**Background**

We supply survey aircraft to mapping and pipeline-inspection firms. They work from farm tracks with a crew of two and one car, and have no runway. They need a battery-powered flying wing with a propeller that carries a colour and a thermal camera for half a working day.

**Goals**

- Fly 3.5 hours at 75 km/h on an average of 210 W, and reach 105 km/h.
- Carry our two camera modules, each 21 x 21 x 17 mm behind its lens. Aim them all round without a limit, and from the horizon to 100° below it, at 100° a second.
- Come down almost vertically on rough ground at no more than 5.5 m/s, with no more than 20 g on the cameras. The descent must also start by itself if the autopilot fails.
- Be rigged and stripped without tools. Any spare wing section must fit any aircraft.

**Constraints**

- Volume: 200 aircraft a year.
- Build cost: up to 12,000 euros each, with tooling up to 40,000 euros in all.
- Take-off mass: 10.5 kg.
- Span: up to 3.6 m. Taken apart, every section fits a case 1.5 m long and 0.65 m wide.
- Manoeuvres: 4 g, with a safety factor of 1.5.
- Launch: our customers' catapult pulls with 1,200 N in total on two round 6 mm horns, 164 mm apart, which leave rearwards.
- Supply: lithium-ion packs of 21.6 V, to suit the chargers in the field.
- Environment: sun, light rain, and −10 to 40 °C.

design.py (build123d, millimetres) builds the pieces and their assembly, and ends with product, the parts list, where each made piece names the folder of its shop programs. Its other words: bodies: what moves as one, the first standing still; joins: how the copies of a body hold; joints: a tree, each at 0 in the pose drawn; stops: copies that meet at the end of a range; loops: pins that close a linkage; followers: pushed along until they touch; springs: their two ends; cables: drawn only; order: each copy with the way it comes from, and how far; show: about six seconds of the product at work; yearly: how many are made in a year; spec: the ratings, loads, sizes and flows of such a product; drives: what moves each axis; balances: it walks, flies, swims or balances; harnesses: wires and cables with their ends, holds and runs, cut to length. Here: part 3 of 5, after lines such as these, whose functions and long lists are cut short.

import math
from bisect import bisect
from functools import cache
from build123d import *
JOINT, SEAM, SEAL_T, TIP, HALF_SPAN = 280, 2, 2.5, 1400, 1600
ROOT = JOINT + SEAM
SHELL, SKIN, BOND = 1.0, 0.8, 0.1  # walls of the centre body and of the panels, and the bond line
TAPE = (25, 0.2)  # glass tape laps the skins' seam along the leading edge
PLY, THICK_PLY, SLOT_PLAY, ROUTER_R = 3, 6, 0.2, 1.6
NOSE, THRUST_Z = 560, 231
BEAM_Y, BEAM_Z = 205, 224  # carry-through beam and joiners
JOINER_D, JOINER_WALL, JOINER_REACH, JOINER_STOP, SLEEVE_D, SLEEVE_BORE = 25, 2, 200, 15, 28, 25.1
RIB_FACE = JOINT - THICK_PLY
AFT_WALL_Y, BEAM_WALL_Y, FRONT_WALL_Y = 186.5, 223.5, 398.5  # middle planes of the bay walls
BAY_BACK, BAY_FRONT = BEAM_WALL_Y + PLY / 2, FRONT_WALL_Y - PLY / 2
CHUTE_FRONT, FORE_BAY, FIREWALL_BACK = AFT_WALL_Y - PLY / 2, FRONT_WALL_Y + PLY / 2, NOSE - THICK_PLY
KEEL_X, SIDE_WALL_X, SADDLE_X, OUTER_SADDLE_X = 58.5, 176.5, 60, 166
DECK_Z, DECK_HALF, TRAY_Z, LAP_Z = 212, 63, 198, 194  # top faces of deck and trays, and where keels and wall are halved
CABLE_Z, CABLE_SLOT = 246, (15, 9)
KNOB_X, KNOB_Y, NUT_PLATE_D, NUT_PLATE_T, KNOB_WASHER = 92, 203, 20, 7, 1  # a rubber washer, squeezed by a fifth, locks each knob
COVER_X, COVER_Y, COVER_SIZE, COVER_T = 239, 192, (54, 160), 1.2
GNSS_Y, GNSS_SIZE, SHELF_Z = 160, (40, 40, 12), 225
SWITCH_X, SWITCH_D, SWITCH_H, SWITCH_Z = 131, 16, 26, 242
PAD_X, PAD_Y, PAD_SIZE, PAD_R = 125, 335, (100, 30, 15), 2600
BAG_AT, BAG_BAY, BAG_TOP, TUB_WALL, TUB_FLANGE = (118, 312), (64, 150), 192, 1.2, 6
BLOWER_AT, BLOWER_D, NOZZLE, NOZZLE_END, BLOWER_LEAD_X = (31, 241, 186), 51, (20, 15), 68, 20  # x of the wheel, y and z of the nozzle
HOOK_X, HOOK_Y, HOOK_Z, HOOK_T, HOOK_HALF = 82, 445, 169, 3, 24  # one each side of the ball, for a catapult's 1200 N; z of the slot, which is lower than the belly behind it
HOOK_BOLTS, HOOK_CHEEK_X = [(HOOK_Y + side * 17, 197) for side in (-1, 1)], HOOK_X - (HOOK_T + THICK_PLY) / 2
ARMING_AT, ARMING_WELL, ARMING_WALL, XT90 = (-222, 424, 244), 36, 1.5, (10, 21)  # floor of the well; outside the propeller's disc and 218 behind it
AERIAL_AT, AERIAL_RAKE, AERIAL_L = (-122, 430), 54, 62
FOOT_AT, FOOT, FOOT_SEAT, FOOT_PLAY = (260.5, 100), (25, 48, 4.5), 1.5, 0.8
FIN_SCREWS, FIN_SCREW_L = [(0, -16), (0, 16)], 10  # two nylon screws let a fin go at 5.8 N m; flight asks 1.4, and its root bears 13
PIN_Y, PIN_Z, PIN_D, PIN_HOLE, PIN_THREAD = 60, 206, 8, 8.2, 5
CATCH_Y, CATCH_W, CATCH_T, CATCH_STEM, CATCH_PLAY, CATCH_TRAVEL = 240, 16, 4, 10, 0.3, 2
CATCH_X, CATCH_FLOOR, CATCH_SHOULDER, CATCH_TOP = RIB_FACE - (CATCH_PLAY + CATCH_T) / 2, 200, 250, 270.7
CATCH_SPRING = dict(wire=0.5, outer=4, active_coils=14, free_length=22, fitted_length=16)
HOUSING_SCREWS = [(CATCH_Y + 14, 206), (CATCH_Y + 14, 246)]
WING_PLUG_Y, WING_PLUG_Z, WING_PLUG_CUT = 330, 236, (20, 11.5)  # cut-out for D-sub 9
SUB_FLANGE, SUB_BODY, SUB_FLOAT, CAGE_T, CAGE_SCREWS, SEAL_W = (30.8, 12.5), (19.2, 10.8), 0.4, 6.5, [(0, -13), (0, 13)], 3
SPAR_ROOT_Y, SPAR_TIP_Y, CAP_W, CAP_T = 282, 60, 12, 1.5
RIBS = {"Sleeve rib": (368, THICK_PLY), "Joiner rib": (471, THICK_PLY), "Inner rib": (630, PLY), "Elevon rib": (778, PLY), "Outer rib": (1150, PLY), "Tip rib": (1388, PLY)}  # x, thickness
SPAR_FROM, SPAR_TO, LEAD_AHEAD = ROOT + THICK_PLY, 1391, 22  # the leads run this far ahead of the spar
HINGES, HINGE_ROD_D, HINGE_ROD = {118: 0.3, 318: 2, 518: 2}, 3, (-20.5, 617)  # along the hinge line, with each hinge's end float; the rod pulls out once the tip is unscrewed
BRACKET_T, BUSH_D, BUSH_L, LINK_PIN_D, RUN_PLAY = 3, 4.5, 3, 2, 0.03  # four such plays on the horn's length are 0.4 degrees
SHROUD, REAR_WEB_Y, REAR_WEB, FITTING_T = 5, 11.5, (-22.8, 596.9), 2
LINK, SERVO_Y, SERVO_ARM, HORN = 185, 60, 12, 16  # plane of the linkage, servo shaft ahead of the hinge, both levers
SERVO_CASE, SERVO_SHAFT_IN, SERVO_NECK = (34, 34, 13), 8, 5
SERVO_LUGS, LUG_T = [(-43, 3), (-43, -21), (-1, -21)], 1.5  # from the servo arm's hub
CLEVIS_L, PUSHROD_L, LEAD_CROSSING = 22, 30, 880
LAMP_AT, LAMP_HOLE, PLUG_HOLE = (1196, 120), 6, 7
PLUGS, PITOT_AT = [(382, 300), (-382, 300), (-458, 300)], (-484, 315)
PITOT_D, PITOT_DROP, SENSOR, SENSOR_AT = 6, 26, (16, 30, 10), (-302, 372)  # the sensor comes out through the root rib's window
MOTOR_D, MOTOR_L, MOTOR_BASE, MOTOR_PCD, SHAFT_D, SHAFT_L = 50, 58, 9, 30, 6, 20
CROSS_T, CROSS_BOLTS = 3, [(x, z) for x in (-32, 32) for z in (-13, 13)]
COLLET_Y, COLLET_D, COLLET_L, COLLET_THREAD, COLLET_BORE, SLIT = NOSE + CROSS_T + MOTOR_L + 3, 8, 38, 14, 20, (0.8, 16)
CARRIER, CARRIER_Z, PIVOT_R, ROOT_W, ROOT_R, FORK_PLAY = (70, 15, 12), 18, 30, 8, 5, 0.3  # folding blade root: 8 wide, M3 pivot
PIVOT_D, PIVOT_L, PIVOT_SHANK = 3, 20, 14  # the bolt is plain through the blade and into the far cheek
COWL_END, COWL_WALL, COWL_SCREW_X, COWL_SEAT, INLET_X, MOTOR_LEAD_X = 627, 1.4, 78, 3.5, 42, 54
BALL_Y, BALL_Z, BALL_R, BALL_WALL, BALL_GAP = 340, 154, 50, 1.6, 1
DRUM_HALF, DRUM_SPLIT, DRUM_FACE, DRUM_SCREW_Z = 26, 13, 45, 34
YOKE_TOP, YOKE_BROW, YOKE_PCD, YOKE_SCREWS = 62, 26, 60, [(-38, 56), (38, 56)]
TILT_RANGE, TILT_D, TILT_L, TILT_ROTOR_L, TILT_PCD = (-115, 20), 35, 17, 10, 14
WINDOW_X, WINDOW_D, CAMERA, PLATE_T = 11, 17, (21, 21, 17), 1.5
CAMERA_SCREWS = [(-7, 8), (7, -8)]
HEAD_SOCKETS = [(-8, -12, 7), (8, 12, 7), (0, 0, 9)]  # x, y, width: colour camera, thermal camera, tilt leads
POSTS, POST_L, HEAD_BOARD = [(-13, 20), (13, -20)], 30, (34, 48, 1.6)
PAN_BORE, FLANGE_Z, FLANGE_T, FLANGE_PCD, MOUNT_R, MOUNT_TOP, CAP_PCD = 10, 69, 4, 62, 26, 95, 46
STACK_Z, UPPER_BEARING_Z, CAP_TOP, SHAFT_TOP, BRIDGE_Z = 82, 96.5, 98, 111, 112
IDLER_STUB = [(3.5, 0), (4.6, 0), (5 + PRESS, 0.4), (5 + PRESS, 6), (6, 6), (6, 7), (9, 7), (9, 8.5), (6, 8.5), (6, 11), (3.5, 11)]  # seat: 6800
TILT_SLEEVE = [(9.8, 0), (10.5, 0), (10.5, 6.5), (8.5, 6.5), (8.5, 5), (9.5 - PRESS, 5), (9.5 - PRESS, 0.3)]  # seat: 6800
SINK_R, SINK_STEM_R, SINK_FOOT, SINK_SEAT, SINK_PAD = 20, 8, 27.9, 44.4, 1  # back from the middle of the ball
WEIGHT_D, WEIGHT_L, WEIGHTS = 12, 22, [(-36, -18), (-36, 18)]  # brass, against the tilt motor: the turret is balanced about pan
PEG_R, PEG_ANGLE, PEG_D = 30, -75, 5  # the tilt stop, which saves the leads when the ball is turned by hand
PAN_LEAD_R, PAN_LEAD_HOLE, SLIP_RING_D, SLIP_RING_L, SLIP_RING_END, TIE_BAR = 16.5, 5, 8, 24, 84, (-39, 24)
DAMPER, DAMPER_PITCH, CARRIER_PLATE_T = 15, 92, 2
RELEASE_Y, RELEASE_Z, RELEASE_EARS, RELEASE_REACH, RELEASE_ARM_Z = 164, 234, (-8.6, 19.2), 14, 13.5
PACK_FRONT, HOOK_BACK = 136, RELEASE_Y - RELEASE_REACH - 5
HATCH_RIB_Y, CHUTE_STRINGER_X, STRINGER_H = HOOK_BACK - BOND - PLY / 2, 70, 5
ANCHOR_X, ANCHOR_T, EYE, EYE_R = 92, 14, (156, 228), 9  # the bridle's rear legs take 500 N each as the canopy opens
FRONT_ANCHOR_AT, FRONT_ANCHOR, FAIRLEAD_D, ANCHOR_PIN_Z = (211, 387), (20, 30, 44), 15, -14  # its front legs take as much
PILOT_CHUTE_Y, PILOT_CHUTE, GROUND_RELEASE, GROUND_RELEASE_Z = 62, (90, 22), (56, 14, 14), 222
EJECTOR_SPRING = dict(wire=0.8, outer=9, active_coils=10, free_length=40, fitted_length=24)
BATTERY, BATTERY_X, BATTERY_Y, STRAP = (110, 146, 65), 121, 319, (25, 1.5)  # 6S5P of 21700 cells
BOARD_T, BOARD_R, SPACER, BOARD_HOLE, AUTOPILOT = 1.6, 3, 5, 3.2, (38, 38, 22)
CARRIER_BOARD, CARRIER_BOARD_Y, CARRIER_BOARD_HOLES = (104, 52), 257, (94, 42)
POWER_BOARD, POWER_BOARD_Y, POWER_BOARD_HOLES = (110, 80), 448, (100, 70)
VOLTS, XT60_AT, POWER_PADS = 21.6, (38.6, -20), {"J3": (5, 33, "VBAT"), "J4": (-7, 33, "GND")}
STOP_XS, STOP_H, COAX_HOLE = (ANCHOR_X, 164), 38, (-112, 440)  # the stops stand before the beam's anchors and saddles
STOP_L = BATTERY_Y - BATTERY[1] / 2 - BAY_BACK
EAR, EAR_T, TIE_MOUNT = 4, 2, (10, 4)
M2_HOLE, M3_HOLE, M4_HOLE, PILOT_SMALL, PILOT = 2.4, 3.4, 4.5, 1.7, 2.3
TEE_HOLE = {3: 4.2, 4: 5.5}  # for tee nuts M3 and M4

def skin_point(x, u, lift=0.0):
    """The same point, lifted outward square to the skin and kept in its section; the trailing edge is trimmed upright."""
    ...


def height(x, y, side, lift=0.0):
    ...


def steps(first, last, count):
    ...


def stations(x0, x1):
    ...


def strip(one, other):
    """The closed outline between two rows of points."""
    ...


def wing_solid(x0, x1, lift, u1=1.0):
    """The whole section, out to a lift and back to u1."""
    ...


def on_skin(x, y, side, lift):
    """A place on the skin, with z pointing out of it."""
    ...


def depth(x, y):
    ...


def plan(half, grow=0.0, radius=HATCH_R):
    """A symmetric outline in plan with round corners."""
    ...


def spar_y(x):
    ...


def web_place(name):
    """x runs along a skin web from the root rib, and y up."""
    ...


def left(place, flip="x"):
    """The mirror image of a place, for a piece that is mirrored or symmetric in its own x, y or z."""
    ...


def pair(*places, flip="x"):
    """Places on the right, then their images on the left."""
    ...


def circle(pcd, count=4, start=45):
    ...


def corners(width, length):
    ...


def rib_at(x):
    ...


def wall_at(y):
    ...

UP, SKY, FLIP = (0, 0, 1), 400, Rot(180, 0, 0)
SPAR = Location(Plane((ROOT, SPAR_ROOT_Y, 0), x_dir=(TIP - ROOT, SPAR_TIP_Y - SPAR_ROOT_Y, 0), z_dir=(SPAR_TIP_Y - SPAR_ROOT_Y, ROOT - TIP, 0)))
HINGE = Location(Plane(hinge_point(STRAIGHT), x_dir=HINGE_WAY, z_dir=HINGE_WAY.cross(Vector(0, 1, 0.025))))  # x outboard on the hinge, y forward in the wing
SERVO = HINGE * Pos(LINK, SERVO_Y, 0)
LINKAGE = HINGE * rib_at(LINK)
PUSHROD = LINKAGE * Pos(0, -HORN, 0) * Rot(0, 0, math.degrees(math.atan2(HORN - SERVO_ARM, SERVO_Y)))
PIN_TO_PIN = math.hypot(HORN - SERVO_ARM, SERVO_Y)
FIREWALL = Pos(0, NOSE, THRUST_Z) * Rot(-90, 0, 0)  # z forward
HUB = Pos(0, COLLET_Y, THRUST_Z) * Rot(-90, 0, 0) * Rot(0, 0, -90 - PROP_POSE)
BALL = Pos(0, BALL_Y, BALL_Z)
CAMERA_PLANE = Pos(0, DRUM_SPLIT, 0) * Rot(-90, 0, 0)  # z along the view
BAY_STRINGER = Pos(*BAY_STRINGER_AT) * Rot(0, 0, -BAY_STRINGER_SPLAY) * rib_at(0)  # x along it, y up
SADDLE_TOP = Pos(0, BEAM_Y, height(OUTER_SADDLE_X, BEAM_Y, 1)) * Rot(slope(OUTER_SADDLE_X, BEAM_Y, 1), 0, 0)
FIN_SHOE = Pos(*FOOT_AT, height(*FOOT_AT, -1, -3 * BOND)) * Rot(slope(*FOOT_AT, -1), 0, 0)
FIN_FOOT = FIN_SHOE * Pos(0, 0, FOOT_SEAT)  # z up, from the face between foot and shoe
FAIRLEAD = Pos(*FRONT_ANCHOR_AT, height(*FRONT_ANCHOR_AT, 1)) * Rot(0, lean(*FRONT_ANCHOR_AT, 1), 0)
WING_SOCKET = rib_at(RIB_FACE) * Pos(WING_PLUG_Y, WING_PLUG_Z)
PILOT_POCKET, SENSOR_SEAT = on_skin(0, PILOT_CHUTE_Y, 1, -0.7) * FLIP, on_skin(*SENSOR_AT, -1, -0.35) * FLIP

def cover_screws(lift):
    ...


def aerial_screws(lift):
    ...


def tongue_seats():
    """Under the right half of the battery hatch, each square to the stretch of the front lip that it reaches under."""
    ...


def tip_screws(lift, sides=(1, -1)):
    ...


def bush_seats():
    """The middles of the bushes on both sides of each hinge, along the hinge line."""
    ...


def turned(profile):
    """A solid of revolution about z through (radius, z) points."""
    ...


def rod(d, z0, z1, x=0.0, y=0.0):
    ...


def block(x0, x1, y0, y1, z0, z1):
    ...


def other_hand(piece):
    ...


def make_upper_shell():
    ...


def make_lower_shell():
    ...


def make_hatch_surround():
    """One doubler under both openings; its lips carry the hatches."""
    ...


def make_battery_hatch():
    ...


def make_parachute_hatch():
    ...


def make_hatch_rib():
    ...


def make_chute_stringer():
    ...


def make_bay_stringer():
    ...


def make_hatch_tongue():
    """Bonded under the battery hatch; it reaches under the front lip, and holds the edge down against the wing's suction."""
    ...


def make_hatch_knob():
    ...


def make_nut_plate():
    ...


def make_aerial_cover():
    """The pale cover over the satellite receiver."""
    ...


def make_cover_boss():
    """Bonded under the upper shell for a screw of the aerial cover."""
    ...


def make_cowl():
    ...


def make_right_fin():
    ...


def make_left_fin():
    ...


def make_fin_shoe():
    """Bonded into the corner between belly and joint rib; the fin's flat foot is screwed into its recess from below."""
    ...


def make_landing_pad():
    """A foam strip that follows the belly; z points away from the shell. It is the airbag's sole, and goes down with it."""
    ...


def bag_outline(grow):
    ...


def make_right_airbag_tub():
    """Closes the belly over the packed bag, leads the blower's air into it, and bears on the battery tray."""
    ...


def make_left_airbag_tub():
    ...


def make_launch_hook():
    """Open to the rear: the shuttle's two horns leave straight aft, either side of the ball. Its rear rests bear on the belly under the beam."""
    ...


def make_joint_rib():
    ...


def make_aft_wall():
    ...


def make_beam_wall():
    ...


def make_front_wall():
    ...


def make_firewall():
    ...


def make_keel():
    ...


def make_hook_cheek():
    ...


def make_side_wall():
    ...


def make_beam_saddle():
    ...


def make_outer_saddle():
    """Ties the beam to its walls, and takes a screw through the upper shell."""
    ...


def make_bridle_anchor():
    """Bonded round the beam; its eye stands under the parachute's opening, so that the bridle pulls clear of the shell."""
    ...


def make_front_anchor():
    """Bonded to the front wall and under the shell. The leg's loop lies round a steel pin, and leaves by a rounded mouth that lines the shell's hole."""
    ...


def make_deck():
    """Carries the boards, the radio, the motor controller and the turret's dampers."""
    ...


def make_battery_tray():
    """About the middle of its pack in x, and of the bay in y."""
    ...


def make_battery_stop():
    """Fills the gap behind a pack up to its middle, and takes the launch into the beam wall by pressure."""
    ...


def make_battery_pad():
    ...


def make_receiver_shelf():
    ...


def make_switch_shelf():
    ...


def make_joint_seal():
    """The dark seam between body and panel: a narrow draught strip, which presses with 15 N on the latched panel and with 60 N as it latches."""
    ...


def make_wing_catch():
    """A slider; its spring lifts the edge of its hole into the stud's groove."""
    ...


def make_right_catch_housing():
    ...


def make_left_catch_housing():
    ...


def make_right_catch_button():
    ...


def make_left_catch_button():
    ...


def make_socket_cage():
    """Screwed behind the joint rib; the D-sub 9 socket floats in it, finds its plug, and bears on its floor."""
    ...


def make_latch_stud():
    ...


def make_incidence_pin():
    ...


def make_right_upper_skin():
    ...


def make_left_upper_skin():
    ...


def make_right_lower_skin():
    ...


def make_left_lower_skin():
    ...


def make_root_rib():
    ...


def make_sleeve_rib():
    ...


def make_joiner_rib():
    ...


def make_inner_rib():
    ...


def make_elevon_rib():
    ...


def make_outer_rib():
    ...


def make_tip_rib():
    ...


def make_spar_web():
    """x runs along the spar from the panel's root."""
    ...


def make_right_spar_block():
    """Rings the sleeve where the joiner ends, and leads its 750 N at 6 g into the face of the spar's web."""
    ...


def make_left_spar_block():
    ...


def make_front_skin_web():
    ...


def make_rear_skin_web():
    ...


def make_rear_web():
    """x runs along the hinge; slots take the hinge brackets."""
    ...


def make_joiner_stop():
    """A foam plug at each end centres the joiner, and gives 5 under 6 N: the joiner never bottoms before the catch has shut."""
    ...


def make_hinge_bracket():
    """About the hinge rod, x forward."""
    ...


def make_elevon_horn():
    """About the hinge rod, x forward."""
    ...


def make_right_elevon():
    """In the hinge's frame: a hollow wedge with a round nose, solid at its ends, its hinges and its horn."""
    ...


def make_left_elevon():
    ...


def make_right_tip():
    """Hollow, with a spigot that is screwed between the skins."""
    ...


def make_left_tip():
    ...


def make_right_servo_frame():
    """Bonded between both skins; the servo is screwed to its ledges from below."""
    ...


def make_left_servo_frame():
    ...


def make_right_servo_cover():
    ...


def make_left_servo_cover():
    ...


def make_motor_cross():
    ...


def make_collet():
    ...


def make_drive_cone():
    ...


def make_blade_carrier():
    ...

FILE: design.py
def make_idler_stub():
    with BuildPart() as stub:
        add(turned(IDLER_STUB))
    return stub.part


def drum(radius, half):
    """A ball with flat sides, about the tilt axis."""
    rim = math.sqrt(radius**2 - half**2)
    outline = Wire([Edge.make_three_point_arc((-half, 0, -rim), (0, 0, -radius), (half, 0, -rim)), *Wire.make_polygon([(half, 0, -rim), (half, 0, 0), (-half, 0, 0), (-half, 0, -rim)], close=False).edges()])
    return Solid.revolve(Face(outline), 360, Axis.X)


def yoke_body(wall):
    """The outer shell: a cylinder that ends in a ball, less the room in which the inner shell tilts."""
    radius, slot = BALL_R - wall, DRUM_HALF + BALL_GAP + wall
    with BuildPart() as body:
        with BuildSketch(Plane.YZ):
            Circle(radius)
            Rectangle(radius, YOKE_TOP - 2 * wall, align=Align.MIN)
            Rectangle(SKY, SKY, align=(Align.MIN, Align.CENTER), mode=Mode.INTERSECT)
        revolve(axis=Axis.Z)
        add([drum(BALL_R + BALL_GAP + wall, slot), block(-slot, slot, -SKY, SKY, -SKY, YOKE_BROW + wall)], mode=Mode.SUBTRACT)
    return body.part


def yoke_half(side, lumps, cuts):
    """One hollow half of the outer shell; lumps stay solid inside it."""
    tops = [p for p in circle(YOKE_PCD) if p[0] * side > 0]
    bosses = [*[rod(8, 51, YOKE_TOP, *p) for p in tops], *[rib_at(0) * rod(9, -12, BALL_R, *p) for p in YOKE_SCREWS]]
    with BuildPart() as half:
        add(yoke_body(0))
        add(yoke_body(BALL_WALL).cut(*bosses, *lumps), mode=Mode.SUBTRACT)
        split(bisect_by=Plane.YZ, keep=Keep.TOP if side > 0 else Keep.BOTTOM)
        add([*cuts, rod(PAN_BORE + 4, YOKE_TOP - 5, YOKE_TOP), *[rod(PILOT, YOKE_TOP - 9, YOKE_TOP, *p) for p in tops]], mode=Mode.SUBTRACT)
    return half.part


def make_motor_cheek():
    seat, axis = DRUM_HALF + TILT_L, rib_at(0)
    cuts = [axis * rod(TILT_D + 1, 0, seat), block(seat - 9, seat - 1, -3, 3, 0, TILT_D / 2 + 5)]
    cuts += [axis * rod(d, start, BALL_R, *p) for p in circle(TILT_PCD) for d, start in ((M2_HOLE, 0), (4.4, seat + 3))]
    cuts += [axis * rod(d, start, BALL_R, *p) for p in YOKE_SCREWS for d, start in ((3.2, -1), (6.2, 3))]
    return yoke_half(1, [axis * rod(TILT_D + 4, 0, BALL_R)], cuts)


def make_idler_cheek():
    face, axis = -DRUM_HALF - BALL_GAP, rib_at(0)
    cuts = [axis * rod(18.2, face - 1.5, 0), axis * rod(12.1, face - 5, 0), *[axis * rod(PILOT, -9, 1, *p) for p in YOKE_SCREWS]]
    window, bar = block(face - 3, face + 1, -16, 16, 14, 36), wall_at(0) * rod(3, -BALL_R, BALL_R, *TIE_BAR)  # the leads are tied here
    with BuildPart() as track:  # for the tilt stop
        with BuildSketch(Plane.YZ.offset(face)):
            SlotArc(Edge.make_circle(PEG_R, start_angle=360 + PEG_ANGLE + TILT_RANGE[0] - 1, end_angle=360 + PEG_ANGLE + TILT_RANGE[1] + 1), PEG_D + 1)
        extrude(amount=3, both=True)
    sockets, bores = ([rod(WEIGHT_D + 2 * wall, YOKE_TOP - WEIGHT_L - wall, YOKE_TOP, *p) for p in WEIGHTS] for wall in (2, BOND))
    return yoke_half(-1, [axis * rod(23, face - 4, 0), bar, *sockets], [*cuts, window, track.part, *bores])


def make_balance_weight():
    with BuildPart() as weight:
        Cylinder(WEIGHT_D / 2, WEIGHT_L, align=(Align.CENTER, Align.CENTER, Align.MIN))
    return weight.part


@cache
def inner_shell():
    """Both halves of the inner shell as one, with the pillars that join them."""
    room = drum(BALL_R - BALL_WALL, DRUM_HALF - 2) & block(-SKY, SKY, 2 - SINK_SEAT, DRUM_FACE - 2.5, -SKY, SKY)
    with BuildPart() as shell:
        add(drum(BALL_R, DRUM_HALF))
        add(block(-SKY, SKY, -SINK_SEAT - 1.2, DRUM_FACE, -SKY, SKY), mode=Mode.INTERSECT)
        add(room.cut(*[CAMERA_PLANE * rod(9, -2 * BALL_R, BALL_R, 0, z) for z in (-DRUM_SCREW_Z, DRUM_SCREW_Z)]), mode=Mode.SUBTRACT)
    return shell.part


def make_bearing_sleeve():
    with BuildPart() as sleeve:
        add(turned(TILT_SLEEVE))
    return sleeve.part


def make_ball_back():
    axis, (radius, length) = rib_at(0), TILT_SLEEVE[2]
    with BuildPart() as back:
        add(inner_shell())
        split(bisect_by=Plane(CAMERA_PLANE), keep=Keep.BOTTOM)
        add((axis * rod(25, -DRUM_HALF, length + 1 - DRUM_HALF)).cut(CAMERA_PLANE * rod(SKY, -PLATE_T, SKY), CAMERA_PLANE * block(-20.5, 0, -SKY, SKY, -PLATE_T - 2.5, 0)))  # clears the camera plate and its screw
        add(axis * rod(PEG_D, -DRUM_HALF - BALL_GAP - BALL_WALL, -DRUM_HALF, *circle(2 * PEG_R, 1, PEG_ANGLE)[0]))
        add([axis * rod(2 * radius + 0.3, -DRUM_HALF, length - DRUM_HALF), axis * rod(17, -DRUM_HALF, 0)], mode=Mode.SUBTRACT)
        add([axis * rod(M2_HOLE, 0, BALL_R, *p) for p in circle(TILT_PCD)], mode=Mode.SUBTRACT)
        add([wall_at(0) * rod(2 * (SINK_R + BOND), SINK_SEAT, SKY), wall_at(0) * rod(2 * SINK_R - 6, SINK_FOOT, SKY)], mode=Mode.SUBTRACT)
        for d, deep in ((10, PLATE_T), (PILOT, 12)):
            add([CAMERA_PLANE * rod(d, -deep, 0, 0, z) for z in (-DRUM_SCREW_Z, DRUM_SCREW_Z)], mode=Mode.SUBTRACT)
    return back.part


def sink_profile():
    """From the crown of its dome to its foot; z points back from the middle of the ball."""
    return [(0, BALL_R), (SINK_R, math.sqrt(BALL_R**2 - SINK_R**2)), (SINK_R, SINK_SEAT), (SINK_STEM_R, SINK_SEAT), (SINK_STEM_R, SINK_FOOT), (0, SINK_FOOT)]


def make_heat_sink():
    """Flush in the ball's back: it leads the encoder's 3 W into the airflow, and balances the cameras about tilt."""
    crown, *rest = sink_profile()
    with BuildPart() as sink:
        with BuildSketch(Plane.XZ):
            with BuildLine():
                RadiusArc(crown, rest[0], BALL_R)
                Polyline(*rest, crown)
            make_face()
        revolve(axis=Axis.Z)
    return sink.part


def make_ball_front():
    face = DRUM_FACE - DRUM_SPLIT
    with BuildPart() as front:
        add(inner_shell())
        split(bisect_by=Plane(CAMERA_PLANE), keep=Keep.TOP)
        for d, start in ((WINDOW_D + 2 * BOND, face - 1.2), (WINDOW_D - 3, face - 4)):
            add([CAMERA_PLANE * rod(d, start, face, x) for x in (-WINDOW_X, WINDOW_X)], mode=Mode.SUBTRACT)
        for d, start in ((3.2, 0), (6.2, 4)):
            add([CAMERA_PLANE * rod(d, start, face, 0, z) for z in (-DRUM_SCREW_Z, DRUM_SCREW_Z)], mode=Mode.SUBTRACT)
    return front.part


def make_camera_plate():
    with BuildPart() as plate:
        with BuildSketch() as outline:
            Rectangle(2 * DRUM_HALF - 7, 50)
            Rectangle(9, 2 * DRUM_SCREW_Z + 10)
            fillet(outline.vertices(), 3)
            with GridLocations(0, 2 * DRUM_SCREW_Z, 1, 2):
                Circle(1.6, mode=Mode.SUBTRACT)
            with GridLocations(2 * WINDOW_X, 0, 2, 1):
                RectangleRounded(12, 8, 2, mode=Mode.SUBTRACT)
                with Locations(*CAMERA_SCREWS):
                    Circle(M2_HOLE / 2, mode=Mode.SUBTRACT)
            with Locations(*POSTS):
                Circle(M2_HOLE / 2, mode=Mode.SUBTRACT)
        extrude(amount=PLATE_T / 2, both=True)
    return plate.part


# ================================================================ circuit boards
def bare_board(size, holes, wire_pads=()):
    with BuildPart() as board:
        with BuildSketch():
            RectangleRounded(*size, BOARD_R)
            with GridLocations(*holes, 2, 2):
                Circle(BOARD_HOLE / 2, mode=Mode.SUBTRACT)
            for x, y, _ in wire_pads:
                with Locations((x, y)):
                    Circle(1.5, mode=Mode.SUBTRACT)
        extrude(amount=BOARD_T)
    return board.part


def make_carrier_board():
    return bare_board(CARRIER_BOARD, CARRIER_BOARD_HOLES)


def make_power_board():
    return bare_board(POWER_BOARD, POWER_BOARD_HOLES, POWER_PADS.values())


# ================================================================ bought parts
FASTENERS = {
    "Cage screw": "ISO7380 M3x12", "Cage insert": "INSERT M3x6", "Fin insert": "INSERT M3x6", "Housing screw": "ISO7380 M3x12", "Housing insert": "INSERT M3x6", "Knob insert": "INSERT M4x6",
    "Saddle screw": "TAPPING 2.9x9.5", "Aerial screw": "TAPPING 2.2x9.5", "Hook bolt": "ISO4762 M4x20", "Hook washer": "ISO7089 M4", "Hook nut": "ISO10511 M4", "Pin washer": "ISO7089 M5", "Pin nut": "ISO10511 M5",
    "Cross bolt": "ISO4762 M4x16", "Cross washer": "ISO7089 M4", "Cross nut": "ISO10511 M4", "Motor screw": "ISO4762 M4x8", "Cowl screw": "TAPPING 2.9x9.5",
    "Pivot nut": "ISO10511 M3", "Collet washer": "ISO7089 M8", "Collet nut": "ISO4032 M8", "Spinner screw": "ISO4762 M3x20",
    "Board screw": "ISO4762 M3x12", "Unit screw": "ISO4762 M3x8", "Recovery screw": "ISO4762 M3x8", "Damper nut": "ISO10511 M4", "Anchor pin": "ISO2338 4x20", "Tip screw": "TAPPING 2.2x6.5",
    "Flange screw": "ISO4762 M3x6", "Cap screw": "ISO4762 M2.5x8", "Bridge screw": "ISO4762 M2.5x10", "Shaft screw": "TAPPING 2.9x9.5",
    "Cheek screw": "TAPPING 2.9x9.5", "Ball screw": "TAPPING 2.9x13", "Tilt stator screw": "ISO4762 M2x6", "Tilt rotor screw": "ISO4762 M2x5",
    "Camera screw": "ISO4762 M2x5", "Post screw": "ISO4762 M2x5", "Servo screw": "TAPPING 2.2x6.5", "Cover screw": "TAPPING 2.2x6.5",
    "Pushrod": f"ROD M3x{PUSHROD_L}", "Bracket screw": "ISO4762 M3x8", "Latch servo screw": "TAPPING 2.2x6.5", "Ejector screw": "ISO4762 M3x20", "Hinge pin": "ISO2338 2x12",
}
HEADS = {"ISO4762": {2: (3.8, 2, 1.5), 2.5: (4.5, 2.5, 2), 3: (5.5, 3, 2.5), 4: (7, 4, 3)}, "ISO7380": {3: (5.7, 1.65, 2)}, "TAPPING": {2.2: (4.2, 1.8, 0), 2.9: (5.5, 2.4, 0)}}  # across, high, key
NUTS = {3: (5.5, 2.4, 4), 4: (7, 3.2, 5), 5: (8, 4.7, 6.2), 8: (13, 6.8, 9.2)}  # across flats, high, high with its insert
WASHERS = {4: (9, 4.3, 0.8), 5: (10, 5.3, 1), 8: (16, 8.4, 1.6)}
TEE_NUTS = {3: (10, 0.8), 4: (13, 1.1)}  # flange: across, thick


def unit(solids, cuts=()):
    with BuildPart() as part:
        add(list(solids))
        if cuts:
            add(list(cuts), mode=Mode.SUBTRACT)
    return part.part


def ring(outer, bore, z0, z1):
    return unit([rod(outer, z0, z1)], [rod(bore, z0, z1)])


def hexagon(flats, z0, z1):
    return Solid.extrude(Face(Wire.make_polygon([(*p, z0) for p in circle(flats / math.cos(math.pi / 6), 6, 0)])), (0, 0, z1 - z0))


@cache
def standard(name):
    """A fastener, from its designation."""
    kind, size = FASTENERS[name].split()
    d, length = (*map(float, size.lstrip("M").split("x")), 0)[:2]
    if kind in HEADS:
        across, high, key = HEADS[kind][d]
        shoulder, crown, point = {"ISO4762": (0.9, 0.9, 0.12), "ISO7380": (0.25, 0.5, 0.12), "TAPPING": (0.55, 0.66, 0.8)}[kind]
        outline = [(0, -length), (d * (0.38 if key else 0.1), -length), (d / 2, point * d - length), (d / 2, 0), (across / 2, 0), (across / 2, shoulder * high), (crown * across / 2, high), (0, high)]
        drive = [hexagon(key, 0.45 * high, high)] if key else [Rot(0, 0, a) * block(-0.5 * d, 0.5 * d, -0.1 * d, 0.1 * d, 0.4 * high, high) for a in (0, 90)]
        return unit([turned(outline)], drive)
    if kind == "ISO10511":
        flats, high, total = NUTS[d]
        return unit([hexagon(flats, 0, high), rod(0.92 * flats, 0, total)], [rod(d, 0, total)])
    if kind == "ISO4032":
        return unit([hexagon(NUTS[d][0], 0, NUTS[d][1])], [rod(d, 0, NUTS[d][1])])
    if kind == "ISO7089":
        return ring(*WASHERS[d][:2], 0, WASHERS[d][2])
    if kind == "INSERT":
        return ring(d + 1, d, -length, 0)
    return unit([rod(d, -length, 0) if kind == "ROD" else rod(d, 0, length)])


@cache
def tee_nut(d):
    """The flange lies on the wood at z = 0, and the barrel goes into it."""
    across, thick = TEE_NUTS[d]
    return unit([rod(across, 0, thick), rod(TEE_HOLE[d] - 2 * BOND, 0.2 - PLY, 0)], [rod(d, -PLY, thick)])  # without its prongs


def make_fin_screw():
    return unit([turned([(0, -FIN_SCREW_L), (1.5, -FIN_SCREW_L), (1.5, 0), (2.7, 0), (2.7, 1.2), (2, 1.8), (0, 1.8)])], [block(-3, 3, -0.4, 0.4, 0.9, 2)])


def make_clevis_screw():
    """Its ground shank is the linkage's pin."""
    return unit([rod(3.8, 0, 2), rod(LINK_PIN_D - RUN_PLAY, -6, 0), rod(LINK_PIN_D, -6, -4.1)], [hexagon(1.5, 0.9, 2)])


def make_pivot_bolt():
    """The blade swings on its plain shank."""
    across, high, key = HEADS["ISO4762"][PIVOT_D]
    return unit([rod(across, 0, high), rod(PIVOT_D - RUN_PLAY, -PIVOT_SHANK, 0), rod(PIVOT_D, -PIVOT_L, -PIVOT_SHANK)], [hexagon(key, 0.45 * high, high)])


def nose_tape(x0, x1, wall):
    """Laid round the leading edge, half on each skin."""
    rings = []
    for x in stations(x0, x1):
        reach = 0.2
        for _ in range(6):
            reach *= (TAPE[0] / 2 / math.dist(skin_point(x, 0, wall), skin_point(x, reach, wall))) ** 0.7
        rings.append(strip(*([skin_point(x, u, wall + BOND / 2 + lift) for u in steps(-reach, reach, 16)] for lift in (TAPE[1], 0))))
    return unit([Solid.make_loft(rings)])


def spar_cap(side, hand):
    """Pultruded carbon strip, sprung to the skin's curve."""
    rings = []
    for x in stations(SPAR_FROM, SPAR_TO):
        edges = [(spar_y(x) + a * CAP_W / 2, lift) for a, lift in ((-1, -BOND), (1, -BOND), (1, -BOND - CAP_T + 0.05), (-1, -BOND - CAP_T + 0.05))]
        rings.append(Wire.make_polygon([(hand * x, y, height(x, y, side, lift + 0.05)) for y, lift in edges]))
    return unit([Solid.make_loft(rings)])


def make_motor_stator():
    """Base, bearing tube and wound stack; origin on the mounting face."""
    holes = [rod(4, 0, 7, *p) for p in circle(MOTOR_PCD)]
    return unit([turned([(0, 0), (MOTOR_D / 2 - 4, 0), (MOTOR_D / 2, 4), (MOTOR_D / 2, MOTOR_BASE), (9, MOTOR_BASE), (9, 17), (20.5, 17), (20.5, 46), (0, 46)])], [rod(SHAFT_D + 0.04, 0, MOTOR_L), *holes])


def make_motor_rotor():
    r, rim = MOTOR_D / 2, MOTOR_BASE + 0.6
    bell = turned([(0, 0), (SHAFT_D / 2, 0), (SHAFT_D / 2, 46.1), (7, 46.1), (7, 51), (r - 4, 51), (r - 4, rim), (r, rim), (r, MOTOR_L - 6), (r - 8, MOTOR_L), (SHAFT_D / 2, MOTOR_L), (SHAFT_D / 2, MOTOR_L + SHAFT_L), (0, MOTOR_L + SHAFT_L)])
    return unit([bell], [rod(8, 50, MOTOR_L, *p) for p in circle(25, 6)])


def make_servo_case():
    """About the arm's hub: x along the shaft, y forward."""
    length, width, thick = SERVO_CASE
    body = block(-SERVO_NECK - length, -SERVO_NECK, SERVO_SHAFT_IN - width, SERVO_SHAFT_IN, -thick / 2, thick / 2)
    lugs = [block(x - 4, x + 4, y - 3, y + 3, -LUG_T / 2, LUG_T / 2) for x, y in SERVO_LUGS]
    return unit([body, *lugs], [rib_at(0) * rod(5.1, -SERVO_NECK - 6, 0), *[rod(M2_HOLE, -1, 1, *p) for p in SERVO_LUGS]])


def make_servo_output():
    """Splined shaft with its arm."""
    with BuildPart() as output:
        with BuildSketch(Plane.YZ):
            with Locations((0, -SERVO_ARM / 2)):
                SlotCenterToCenter(SERVO_ARM, 5.4, rotation=90)
            Circle(4)
            with Locations((0, -SERVO_ARM)):
                Circle(LINK_PIN_D / 2, mode=Mode.SUBTRACT)
        extrude(amount=FITTING_T / 2, both=True)
        add(rib_at(0) * rod(5, -SERVO_NECK - 5.9, 0))
    return output.part


def make_clevis():
    """About its pin, which lies along z; the rod screws in from +x."""
    with BuildPart() as clevis:
        with BuildSketch():
            Circle(2.5)
            Rectangle(12, 5, align=(Align.MIN, Align.CENTER))
        extrude(amount=3, both=True)
        add(rib_at(0) * rod(4.8, 12, CLEVIS_L))
        add([block(-3, 11, -3, 3, -1.1, 1.1), rod(LINK_PIN_D, -3, 3), rib_at(0) * rod(3, 13, CLEVIS_L)], mode=Mode.SUBTRACT)
    return clevis.part


def make_latch_servo_case():
    """13 g servo; origin under its ears, on the shaft."""
    mid = sum(RELEASE_EARS) / 2
    solids = [block(mid - 11.4, mid + 11.4, -6.1, 6.1, -15.9, 6.8), block(mid - 16.15, mid + 16.15, -6.1, 6.1, 0, 2.5), rod(11.6, 6.8, 10.8), rod(5.6, 6.8, 10.8, 6.6)]
    return unit(solids, [rod(4.9, 6.8, 10.8), *[rod(2.3, 0, 2.5, x) for x in RELEASE_EARS]])


def make_latch_servo_output():
    with BuildPart() as output:
        with BuildSketch(Plane.XY.offset(RELEASE_ARM_Z)):
            with Locations((0, 1.25 - RELEASE_REACH / 2)):
                SlotOverall(RELEASE_REACH + 2.5, 5, rotation=90)
        extrude(amount=2)
        add([rod(4.8, 6.9, 12), rod(7.2, 11, RELEASE_ARM_Z + 2)])
    return output.part


def make_pan_stator():
    return unit([rod(40, STACK_Z, STACK_Z + 8), rod(37, STACK_Z - 3.6, STACK_Z + 11.6)], [rod(25.5, 0, SKY)])


def make_tilt_stator():
    """z along the tilt axis, from the rotor's face."""
    return unit([rod(TILT_D, TILT_ROTOR_L + 0.3, TILT_L), rod(TILT_D - 5, 4.1, TILT_L)], [rod(2, TILT_L - 4, TILT_L, *p) for p in circle(TILT_PCD)])


def make_tilt_rotor():
    return unit([rod(TILT_D, 0, TILT_ROTOR_L)], [rod(TILT_D - 4.9, 4, TILT_L), *[rod(2, 0, 3.7, *p) for p in circle(TILT_PCD)]])


def camera(lens_d, length):
    width, high, deep = CAMERA
    return unit([block(-width / 2, width / 2, -high / 2, high / 2, 0, deep), rod(lens_d, deep, length)], [rod(lens_d - 3, length - 1, length), *[rod(2, 0, 4.5, *p) for p in CAMERA_SCREWS]])


def make_head_board():
    """z = 0 is the face on the posts."""
    width, high, thick = HEAD_BOARD
    sockets = [block(x - w / 2, x + w / 2, y - 2, y + 2, 0, 4) for x, y, w in HEAD_SOCKETS]
    return unit([block(-width / 2, width / 2, -high / 2, high / 2, -thick, 0), block(-10, 10, -12, 12, -thick - 7, -thick), *sockets], [rod(M2_HOLE, -thick, 0, *p) for p in POSTS])


def boxed_unit(length, width, high):
    """An electronic unit in a finned case with two ears."""
    with BuildPart() as case:
        with BuildSketch():
            RectangleRounded(length, width, 2)
        extrude(amount=high)
        with BuildSketch():
            SlotCenterToCenter(length + 2 * EAR, 2 * EAR)
            with GridLocations(length + 2 * EAR, 0, 2, 1):
                Circle(M3_HOLE / 2, mode=Mode.SUBTRACT)
        extrude(amount=EAR_T)
        with Locations((0, 0, high)), GridLocations(4, 0, length // 4 - 2, 1):
            Box(2, width, 3, mode=Mode.SUBTRACT)
    return case.part


def rounded_box(length, width, high, radius):
    with BuildPart() as box:
        Box(length, width, high, align=(Align.CENTER, Align.CENTER, Align.MIN))
        fillet(box.edges().filter_by(Axis.Z), radius)
    return box.part


def make_battery_strap():
    width, thick = STRAP
    with BuildPart() as strap:
        with BuildSketch(Plane.XZ):
            with Locations((0, (BATTERY[2] - PLY) / 2)):
                RectangleRounded(BATTERY[0] + 2 * thick, BATTERY[2] + PLY + 2 * thick, thick)
                Rectangle(BATTERY[0], BATTERY[2] + PLY, mode=Mode.SUBTRACT)
        extrude(amount=width / 2, both=True)
    return strap.part


def make_parachute():
    """The packed canopy in its bag, lying on the belly, with pockets for the pilot chute and the ground release."""
    length, width, _ = GROUND_RELEASE
    with BuildPart() as pack:
        add(Pos(0, 0, -3) * wing_solid(-150, 150, -3, 0.975))
        extrude(plan([(70, -36), (138, -4), (138, PACK_FRONT)]), SKY, UP, mode=Mode.INTERSECT)
        add([PILOT_POCKET * rod(PILOT_CHUTE[0] + 0.4, 0, PILOT_CHUTE[1]), block(-length / 2, length / 2, PACK_FRONT - width, SKY, GROUND_RELEASE_Z, SKY)], mode=Mode.SUBTRACT)
    return pack.part


def make_pilot_chute():
    """Its own spring, held down by the hatch, throws it clear at any airspeed; it pulls the bag out to line stretch and strips it."""
    return unit([rod(PILOT_CHUTE[0], 0, PILOT_CHUTE[1])])


def make_ground_release():
    """The link between the bridle's four legs and the canopy's riser."""
    return unit([rounded_box(*GROUND_RELEASE, 6)], [rod(6, 0, SKY, x) for x in (-21, 21)])

@cache
def make_right_airbag():
    """Packed flush with the belly; its neck is bonded round the tub."""
    with BuildPart() as bag:
        extrude(bag_outline(-BOND), BAG_TOP, UP)
        add(wing_solid(40, 180, SHELL), mode=Mode.INTERSECT)
    return bag.part


def make_blower():
    """About the middle of the nozzle's section, at the wheel's x."""
    (wide, high), wheel = NOZZLE, (BLOWER_D - NOZZLE[0]) / 2
    case = [rod(BLOWER_D, -high / 2, high / 2, 0, wheel), block(0, NOZZLE_END - BLOWER_AT[0], -wide / 2, wide / 2, -high / 2, high / 2)]
    inlets = [rod(32, z, z + 6, 0, wheel).cut(rod(20, z, z + 6, 0, wheel)) for z in (-high / 2, high / 2 - 6)]
    return unit(case, [*inlets, block(0, SKY, 1 - wide / 2, wide / 2 - 1, 1 - high / 2, high / 2 - 1)])


def make_arming_socket():
    """z = 0 is the face of its flange, on the well's floor."""
    return unit([Pos(0, 0, -20) * rounded_box(*XT90, 20, 1.5), rounded_box(XT90[0] + 4, XT90[1] + 8, 2, 3)], [block(-4, 4, -9.5, 9.5, -8, 2)])


def make_arming_plug():
    """The loop is moulded into its grip."""
    return unit([Pos(0, 0, 2) * rounded_box(*XT90, 24, 1.5), centred((8.04, 19.04), -8, 2)], [rib_at(0) * rod(8, -9, 9, 0, 18)])


def flange_holes():
    return [rod(3.1, -1, 0, *p) for p in circle(25, 2, 0)]


def centred(size, z0, z1):
    return block(-size[0] / 2, size[0] / 2, -size[1] / 2, size[1] / 2, z0, z1)


def make_wing_socket():
    """D-sub 9; z = 0 is the face of the flange that bears on the rib."""
    nose = centred((16.2, 7.8), 0, 6)
    return unit([centred(SUB_FLANGE, -1, 0), nose.chamfer(0.6, None, nose.edges().group_by(Axis.Z)[-1]), centred(SUB_BODY, -CAGE_T, -1)], flange_holes())


def make_wing_plug():
    return unit([centred(SUB_FLANGE, -1, 0), centred((17.8, 9.4), -7, -1), centred(SUB_BODY, 0, THICK_PLY + 1)], [centred((16.4, 8), -7, -1.4), *flange_holes()])


def make_pitot_probe():
    """z points out of the lower skin, and -y into the wind."""
    tube = Pos(0, 0, PITOT_DROP) * Rot(90, 0, 0) * turned([(0, -14), (2, -13), (4.5, -4), (4.5, 14), (2, 26), (2, 92), (1, 95), (0.6, 95), (0.6, 80), (0, 80)])
    mast = Solid.extrude(Face(Wire([Edge.make_ellipse(PITOT_D / 2, 8)])), (0, 0, PITOT_DROP))
    return unit([rod(20, 0, 1), mast, tube, rod(PITOT_D, -4, 0)])


def make_video_aerial():
    """A raked whip on a bulkhead base; z points out of the belly."""
    whip = Pos(0, 0, 5) * Rot(0, -AERIAL_RAKE, 0) * turned([(0, 0), (4.5, 0), (4.5, 20), (3.5, AERIAL_L - 2), (2, AERIAL_L), (0, AERIAL_L)])
    return unit([turned([(0, -4), (3, -4), (3, 0), (9, 0), (9, 2), (6, 9), (0, 10)]), whip])


def lamp_place():
    """On the lower skin, under the hole in the upper one."""
    tilt = Plane(on_skin(*LAMP_AT, -1, 0)).z_dir * depth(*LAMP_AT)
    return on_skin(LAMP_AT[0] + tilt.X, LAMP_AT[1] + tilt.Y, -1, -BOND) * FLIP


def make_position_lamp():
    high = round(depth(*LAMP_AT))
    return unit([turned([(0, 0), (4.5, 0), (4.5, high - 3), (2.5, high - 3), (2.5, high + 3), (1.5, high + 4.5), (0, high + 5)])])


def make_hole_plug():
    return unit([turned([(0, -3), (PLUG_HOLE / 2 - 0.2, -3), (PLUG_HOLE / 2 - 0.2, 0), (5.5, 0), (5, 1.2), (3, 2.2), (0, 2.5)])])


def coil(spring):
    return ring(spring["outer"], spring["outer"] - 2 * spring["wire"], 0, spring["fitted_length"])


def make_catch_spring():
    return coil(CATCH_SPRING)


def make_ejector_spring():
    return coil(EJECTOR_SPRING)


def make_tie_mount():
    """The bundle lies along x."""
    side, high = TIE_MOUNT
    return unit([block(-side / 2, side / 2, -side / 2, side / 2, 0, 1), block(-3.5, 3.5, -2, 2, 1, high)], [block(-1.6, 1.6, -2, 2, 1, 2.6)])


TIE_XS, TRUNK_TIES = (-215, -150, -70, 80, 160, 220), [(57, 312), (57, 368)]
TIE_PLACES = [*[Pos(x, BAY_BACK, CABLE_Z) * Rot(-90, 0, 0) for x in TIE_XS], *[Pos(x, y, DECK_Z) * Rot(0, 0, 90) for x, y in TRUNK_TIES], Pos(72, FORE_BAY, 266) * Rot(-90, 0, 0),
              Pos(-108, 506, DECK_Z) * Rot(0, 0, 15)]


def copies(piece, places):
    return [place * piece for place in places]


def fasteners(name, places):
    return copies(standard(name), places)


def pattern(frame, points, z, turn=Rot()):
    return [frame * Pos(x, y, z) * turn for x, y in points]


if __name__ == "__main__":
    ground, tilt_axis = Location(), BALL * rib_at(0)
    view, knob = BALL * CAMERA_PLANE, on_skin(KNOB_X, KNOB_Y, 1, SHELL / 2) * Pos(0, 0, -SHELL / 2)
    dampers, pins = [(x, BALL_Y + y) for x, y in corners(DAMPER_PITCH, DAMPER_PITCH)], [(PIN_Y, PIN_Z), (CATCH_Y, BEAM_Z)]
    plate_top, under_knob = DECK_Z + DAMPER + CARRIER_PLATE_T, knob * Pos(0, 0, -SHELL - 1.5 * BOND)
    clevises = [PUSHROD, PUSHROD * Pos(PIN_TO_PIN, 0, 0) * Rot(0, 0, 180)]
    on_beam, chute_wall, ball_tail = rib_at(0) * Pos(BEAM_Y, BEAM_Z, 0), wall_at(CHUTE_FRONT), BALL * wall_at(0)
    hook_face, cheek_face = HOOK_X + HOOK_T / 2, HOOK_CHEEK_X - THICK_PLY / 2
    assembly = Compound(children=[
        make_lower_shell(),  # Lower shell-1
        make_upper_shell(),  # Upper shell-1
        nose_tape(112, JOINT, SHELL),  # Right body tape-1
        nose_tape(-JOINT, -112, SHELL),  # Left body tape-1
        make_hatch_surround(),  # Hatch surround-1
        make_battery_hatch(),  # Battery hatch-1
        make_parachute_hatch(),  # Parachute hatch-1
        wall_at(HATCH_RIB_Y) * make_hatch_rib(),  # Hatch rib-1
        *copies(make_chute_stringer(), pair(rib_at(CHUTE_STRINGER_X), flip="z")),  # Chute stringer
        *copies(make_bay_stringer(), pair(BAY_STRINGER, flip="z")),  # Bay stringer
        *copies(make_hatch_tongue(), pair(*tongue_seats())),  # Hatch tongue
        *copies(make_hatch_knob(), pair(knob * Pos(0, 0, SHELL - BOND + 0.8 * KNOB_WASHER))),  # Hatch knob
        *copies(ring(14, 4, 0, KNOB_WASHER), pair(knob * Pos(0, 0, SHELL - BOND))),  # Knob washer
        *copies(make_nut_plate(), pair(under_knob)),  # Nut plate
        *fasteners("Knob insert", pair(under_knob)),  # Knob insert
        make_aerial_cover(),  # Aerial cover-1
        *copies(make_cover_boss(), aerial_screws(-BOND)),  # Cover boss
        *fasteners("Aerial screw", aerial_screws(SHELL + COVER_T)),  # Aerial screw
        make_cowl(),  # Cowl-1
        *fasteners("Cowl screw", pattern(FIREWALL, circle(2 * COWL_SCREW_X, 2, 0), COWL_SEAT)),  # Cowl screw
        make_right_fin(),  # Right fin-1
        make_left_fin(),  # Left fin-1
        *copies(make_fin_shoe(), pair(FIN_SHOE, flip="y")),  # Fin shoe
        *fasteners("Fin insert", pair(*pattern(FIN_FOOT, FIN_SCREWS, 0, FLIP))),  # Fin insert
        *copies(make_fin_screw(), pair(*pattern(FIN_FOOT, FIN_SCREWS, -FOOT[2], FLIP))),  # Fin screw
        make_right_airbag_tub(),  # Right airbag tub-1
        make_left_airbag_tub(),  # Left airbag tub-1
        make_right_airbag(),  # Right airbag-1
        other_hand(make_right_airbag()),  # Left airbag-1
        *copies(make_blower(), pair(Pos(*BLOWER_AT), flip="z")),  # Blower
        *copies(make_landing_pad(), pair(on_skin(PAD_X, PAD_Y, -1, SHELL) * Rot(0, 0, 90))),  # Landing pad
        *copies(make_launch_hook(), pair(rib_at(HOOK_X), flip="z")),  # Launch hook
        *copies(make_hook_cheek(), pair(rib_at(HOOK_CHEEK_X), flip="z")),  # Hook cheek
        *fasteners("Hook washer", pair(*pattern(rib_at(0), HOOK_BOLTS, cheek_face, FLIP))),  # Hook washer
        *fasteners("Hook bolt", pair(*pattern(rib_at(0), HOOK_BOLTS, hook_face))),  # Hook bolt
        *fasteners("Hook nut", pair(*pattern(rib_at(0), HOOK_BOLTS, cheek_face - WASHERS[4][2], FLIP))),  # Hook nut
        # Frame
        *copies(make_joint_rib(), pair(rib_at(JOINT - THICK_PLY / 2), flip="z")),  # Joint rib
        wall_at(AFT_WALL_Y) * make_aft_wall(),  # Aft wall-1
        wall_at(BEAM_WALL_Y) * make_beam_wall(),  # Beam wall-1
        wall_at(FRONT_WALL_Y) * make_front_wall(),  # Front wall-1
        wall_at(NOSE - THICK_PLY / 2) * make_firewall(),  # Firewall-1
        *copies(make_keel(), pair(rib_at(KEEL_X), flip="z")),  # Keel
        *copies(make_side_wall(), pair(rib_at(SIDE_WALL_X), flip="z")),  # Side wall
        on_beam * ring(SLEEVE_D, SLEEVE_BORE, -JOINT, JOINT),  # Beam-1
        *copies(make_beam_saddle(), pair(on_beam * Pos(0, 0, SADDLE_X), flip="z")),  # Beam saddle
        *copies(make_bridle_anchor(), pair(Pos(ANCHOR_X, 0, 0))),  # Bridle anchor
        *copies(make_front_anchor(), pair(FAIRLEAD)),  # Front anchor
        *fasteners("Anchor pin", pair(FAIRLEAD * Pos(0, 0, ANCHOR_PIN_Z) * rib_at(-FRONT_ANCHOR[0] / 2))),  # Anchor pin
        *copies(make_outer_saddle(), pair(Pos(OUTER_SADDLE_X, 0, 0))),  # Outer saddle
        *fasteners("Saddle screw", pair(SADDLE_TOP * Pos(OUTER_SADDLE_X, 0, SHELL + 0.08))),  # Saddle screw
        Pos(0, 0, DECK_Z - PLY / 2) * make_deck(),  # Deck-1
        *copies(make_battery_tray(), pair(Pos(BATTERY_X, (BAY_FRONT + BAY_BACK) / 2, TRAY_Z - PLY / 2), flip="z")),  # Battery tray
        *copies(make_battery_stop(), pair(*[rib_at(x) * Pos(BAY_BACK + STOP_L / 2, TRAY_Z) for x in STOP_XS])),  # Battery stop
        *copies(make_battery_pad(), pair(wall_at((BAY_FRONT + BATTERY_Y + BATTERY[1] / 2) / 2) * Pos(90, 230))),  # Battery pad
        Pos((RIB_FACE + SIDE_WALL_X + PLY / 2) / 2, GNSS_Y, SHELF_Z - PLY / 2) * make_receiver_shelf(),  # Receiver shelf-1
        Pos(SWITCH_X, BEAM_Y, SWITCH_Z - PLY / 2) * make_switch_shelf(),  # Switch shelf-1
        # Wing joints
        *copies(make_joint_seal(), pair(rib_at(JOINT + SEAL_T / 2), flip="z")),  # Joint seal
        *copies(make_wing_catch(), pair(Pos(CATCH_X, CATCH_Y, 0))),  # Wing catch
        *copies(make_catch_spring(), pair(Pos(CATCH_X, CATCH_Y, CATCH_FLOOR))),  # Catch spring
        make_right_catch_housing(),  # Right catch housing-1
        make_left_catch_housing(),  # Left catch housing-1
        make_right_catch_button(),  # Right catch button-1
        make_left_catch_button(),  # Left catch button-1
        *fasteners("Housing insert", pair(*pattern(rib_at(0), HOUSING_SCREWS, RIB_FACE))),  # Housing insert
        *fasteners("Housing screw", pair(*pattern(rib_at(0), HOUSING_SCREWS, JOINT))),  # Housing screw
        *copies(make_incidence_pin(), pair(rib_at(ROOT) * Pos(*pins[0]) * FLIP)),  # Incidence pin
        *copies(make_latch_stud(), pair(rib_at(ROOT) * Pos(*pins[1]) * FLIP)),  # Latch stud
        *fasteners("Pin washer", pair(*pattern(rib_at(0), pins, SPAR_FROM))),  # Pin washer
        *fasteners("Pin nut", pair(*pattern(rib_at(0), pins, SPAR_FROM + WASHERS[PIN_THREAD][2]))),  # Pin nut
        *copies(ring(JOINER_D, JOINER_D - 2 * JOINER_WALL, -JOINER_REACH, JOINER_REACH), pair(on_beam * Pos(0, 0, ROOT))),  # Joiner
        *copies(ring(SLEEVE_D, SLEEVE_BORE, 0, JOINER_REACH + JOINER_STOP), pair(on_beam * Pos(0, 0, ROOT))),  # Sleeve
        *copies(make_joiner_stop(), pair(*[on_beam * Pos(0, 0, ROOT + end * (JOINER_REACH + JOINER_STOP / 2)) for end in (-1, 1)])),  # Joiner stop
        *copies(make_wing_socket(), pair(WING_SOCKET)),  # Wing socket
        *copies(make_socket_cage(), pair(WING_SOCKET)),  # Socket cage
        *fasteners("Cage insert", pair(*pattern(WING_SOCKET, CAGE_SCREWS, 0))),  # Cage insert
        *fasteners("Cage screw", pair(*pattern(WING_SOCKET, CAGE_SCREWS, THICK_PLY))),  # Cage screw
        *copies(make_wing_plug(), pair(rib_at(ROOT) * Pos(WING_PLUG_Y, WING_PLUG_Z))),  # Wing plug
        # Panels
        make_right_upper_skin(),  # Right upper skin-1
        make_left_upper_skin(),  # Left upper skin-1
        make_right_lower_skin(),  # Right lower skin-1
        make_left_lower_skin(),  # Left lower skin-1
        nose_tape(ROOT, TIP, SKIN),  # Right panel tape-1
        nose_tape(-TIP, -ROOT, SKIN),  # Left panel tape-1
        *copies(make_root_rib(), pair(rib_at(ROOT + THICK_PLY / 2), flip="z")),  # Root rib
        *copies(make_sleeve_rib(), pair(rib_at(RIBS["Sleeve rib"][0]), flip="z")),  # Sleeve rib
        *copies(make_joiner_rib(), pair(rib_at(RIBS["Joiner rib"][0]), flip="z")),  # Joiner rib
        *copies(make_inner_rib(), pair(rib_at(RIBS["Inner rib"][0]), flip="z")),  # Inner rib
        *copies(make_elevon_rib(), pair(rib_at(RIBS["Elevon rib"][0]), flip="z")),  # Elevon rib
        *copies(make_outer_rib(), pair(rib_at(RIBS["Outer rib"][0]), flip="z")),  # Outer rib
        *copies(make_tip_rib(), pair(rib_at(RIBS["Tip rib"][0]), flip="z")),  # Tip rib
        *copies(make_spar_web(), pair(SPAR, flip="z")),  # Spar web
        make_right_spar_block(),  # Right spar block-1
        make_left_spar_block(),  # Left spar block-1
        *copies(make_front_skin_web(), pair(web_place("Front skin web"), flip="z")),  # Front skin web
        *copies(make_rear_skin_web(), pair(web_place("Rear skin web"), flip="z")),  # Rear skin web
        spar_cap(1, 1),  # Right upper spar cap-1
        spar_cap(1, -1),  # Left upper spar cap-1
        spar_cap(-1, 1),  # Right lower spar cap-1
        spar_cap(-1, -1),  # Left lower spar cap-1
        *copies(make_rear_web(), pair(HINGE * wall_at(REAR_WEB_Y), flip="z")),  # Rear web
        *copies(make_hinge_bracket(), pair(*[HINGE * rib_at(s) for s in HINGES], flip="z")),  # Hinge bracket
        *copies(unit([rod(HINGE_ROD_D - RUN_PLAY, *HINGE_ROD)]), pair(HINGE * rib_at(0))),  # Hinge rod
        *copies(ring(BUSH_D, HINGE_ROD_D, -BUSH_L / 2, BUSH_L / 2), pair(*[HINGE * rib_at(s) for s in bush_seats()])),  # Hinge bush
        HINGE * make_right_elevon(),  # Right elevon-1
        left(HINGE) * make_left_elevon(),  # Left elevon-1
        *copies(make_elevon_horn(), pair(LINKAGE, flip="z")),  # Elevon horn
        make_right_tip(),  # Right tip-1
        make_left_tip(),  # Left tip-1
        *fasteners("Tip screw", pair(*tip_screws(SKIN + 0.02))),  # Tip screw
        make_right_servo_frame(),  # Right servo frame-1
        make_left_servo_frame(),  # Left servo frame-1
        make_right_servo_cover(),  # Right servo cover-1
        make_left_servo_cover(),  # Left servo cover-1
        *fasteners("Cover screw", pair(*cover_screws(SKIN + COVER_T))),  # Cover screw
        *copies(make_servo_case(), pair(SERVO, flip="z")),  # Servo case
        *copies(make_servo_output(), pair(SERVO, flip="y")),  # Servo output
        *fasteners("Servo screw", pair(*pattern(SERVO, SERVO_LUGS, -LUG_T / 2, FLIP))),  # Servo screw
        *copies(make_clevis(), pair(*clevises, flip="y")),  # Clevis
        *copies(make_clevis_screw(), pair(*[place * Pos(0, 0, 3) for place in clevises])),  # Clevis screw
        *fasteners("Pushrod", pair(PUSHROD * rib_at((PIN_TO_PIN + PUSHROD_L) / 2))),  # Pushrod
        *copies(make_position_lamp(), pair(lamp_place())),  # Position lamp
        *copies(make_hole_plug(), [on_skin(x, y, 1, SKIN / 2) * Pos(0, 0, SKIN / 2 + 0.02) for x, y in PLUGS]),  # Hole plug
        on_skin(*PITOT_AT, -1, SKIN + 0.05) * make_pitot_probe(),  # Pitot probe-1
        SENSOR_SEAT * rounded_box(*SENSOR, 1),  # Airspeed sensor-1
        # Propeller
        FIREWALL * Pos(0, 0, CROSS_T / 2) * make_motor_cross(),  # Motor cross-1
        *fasteners("Cross bolt", pattern(FIREWALL, CROSS_BOLTS, CROSS_T)),  # Cross bolt
        *fasteners("Cross washer", pattern(FIREWALL, CROSS_BOLTS, -THICK_PLY, FLIP)),  # Cross washer
        *fasteners("Cross nut", pattern(FIREWALL, CROSS_BOLTS, -THICK_PLY - WASHERS[4][2], FLIP)),  # Cross nut
        *fasteners("Motor screw", pattern(FIREWALL, circle(MOTOR_PCD), 0, FLIP)),  # Motor screw
        FIREWALL * Pos(0, 0, CROSS_T) * make_motor_stator(),  # Motor stator-1
        FIREWALL * Pos(0, 0, CROSS_T) * make_motor_rotor(),  # Motor rotor-1
        HUB * make_collet(),  # Collet-1
        HUB * make_drive_cone(),  # Drive cone-1
        HUB * Pos(0, 0, CARRIER_Z) * make_blade_carrier(),  # Blade carrier-1
        HUB * Pos(0, 0, CARRIER_Z + CARRIER[2] / 2) * standard("Collet washer"),  # Collet washer-1
        HUB * Pos(0, 0, CARRIER_Z + CARRIER[2] / 2 + WASHERS[COLLET_D][2]) * standard("Collet nut"),  # Collet nut-1
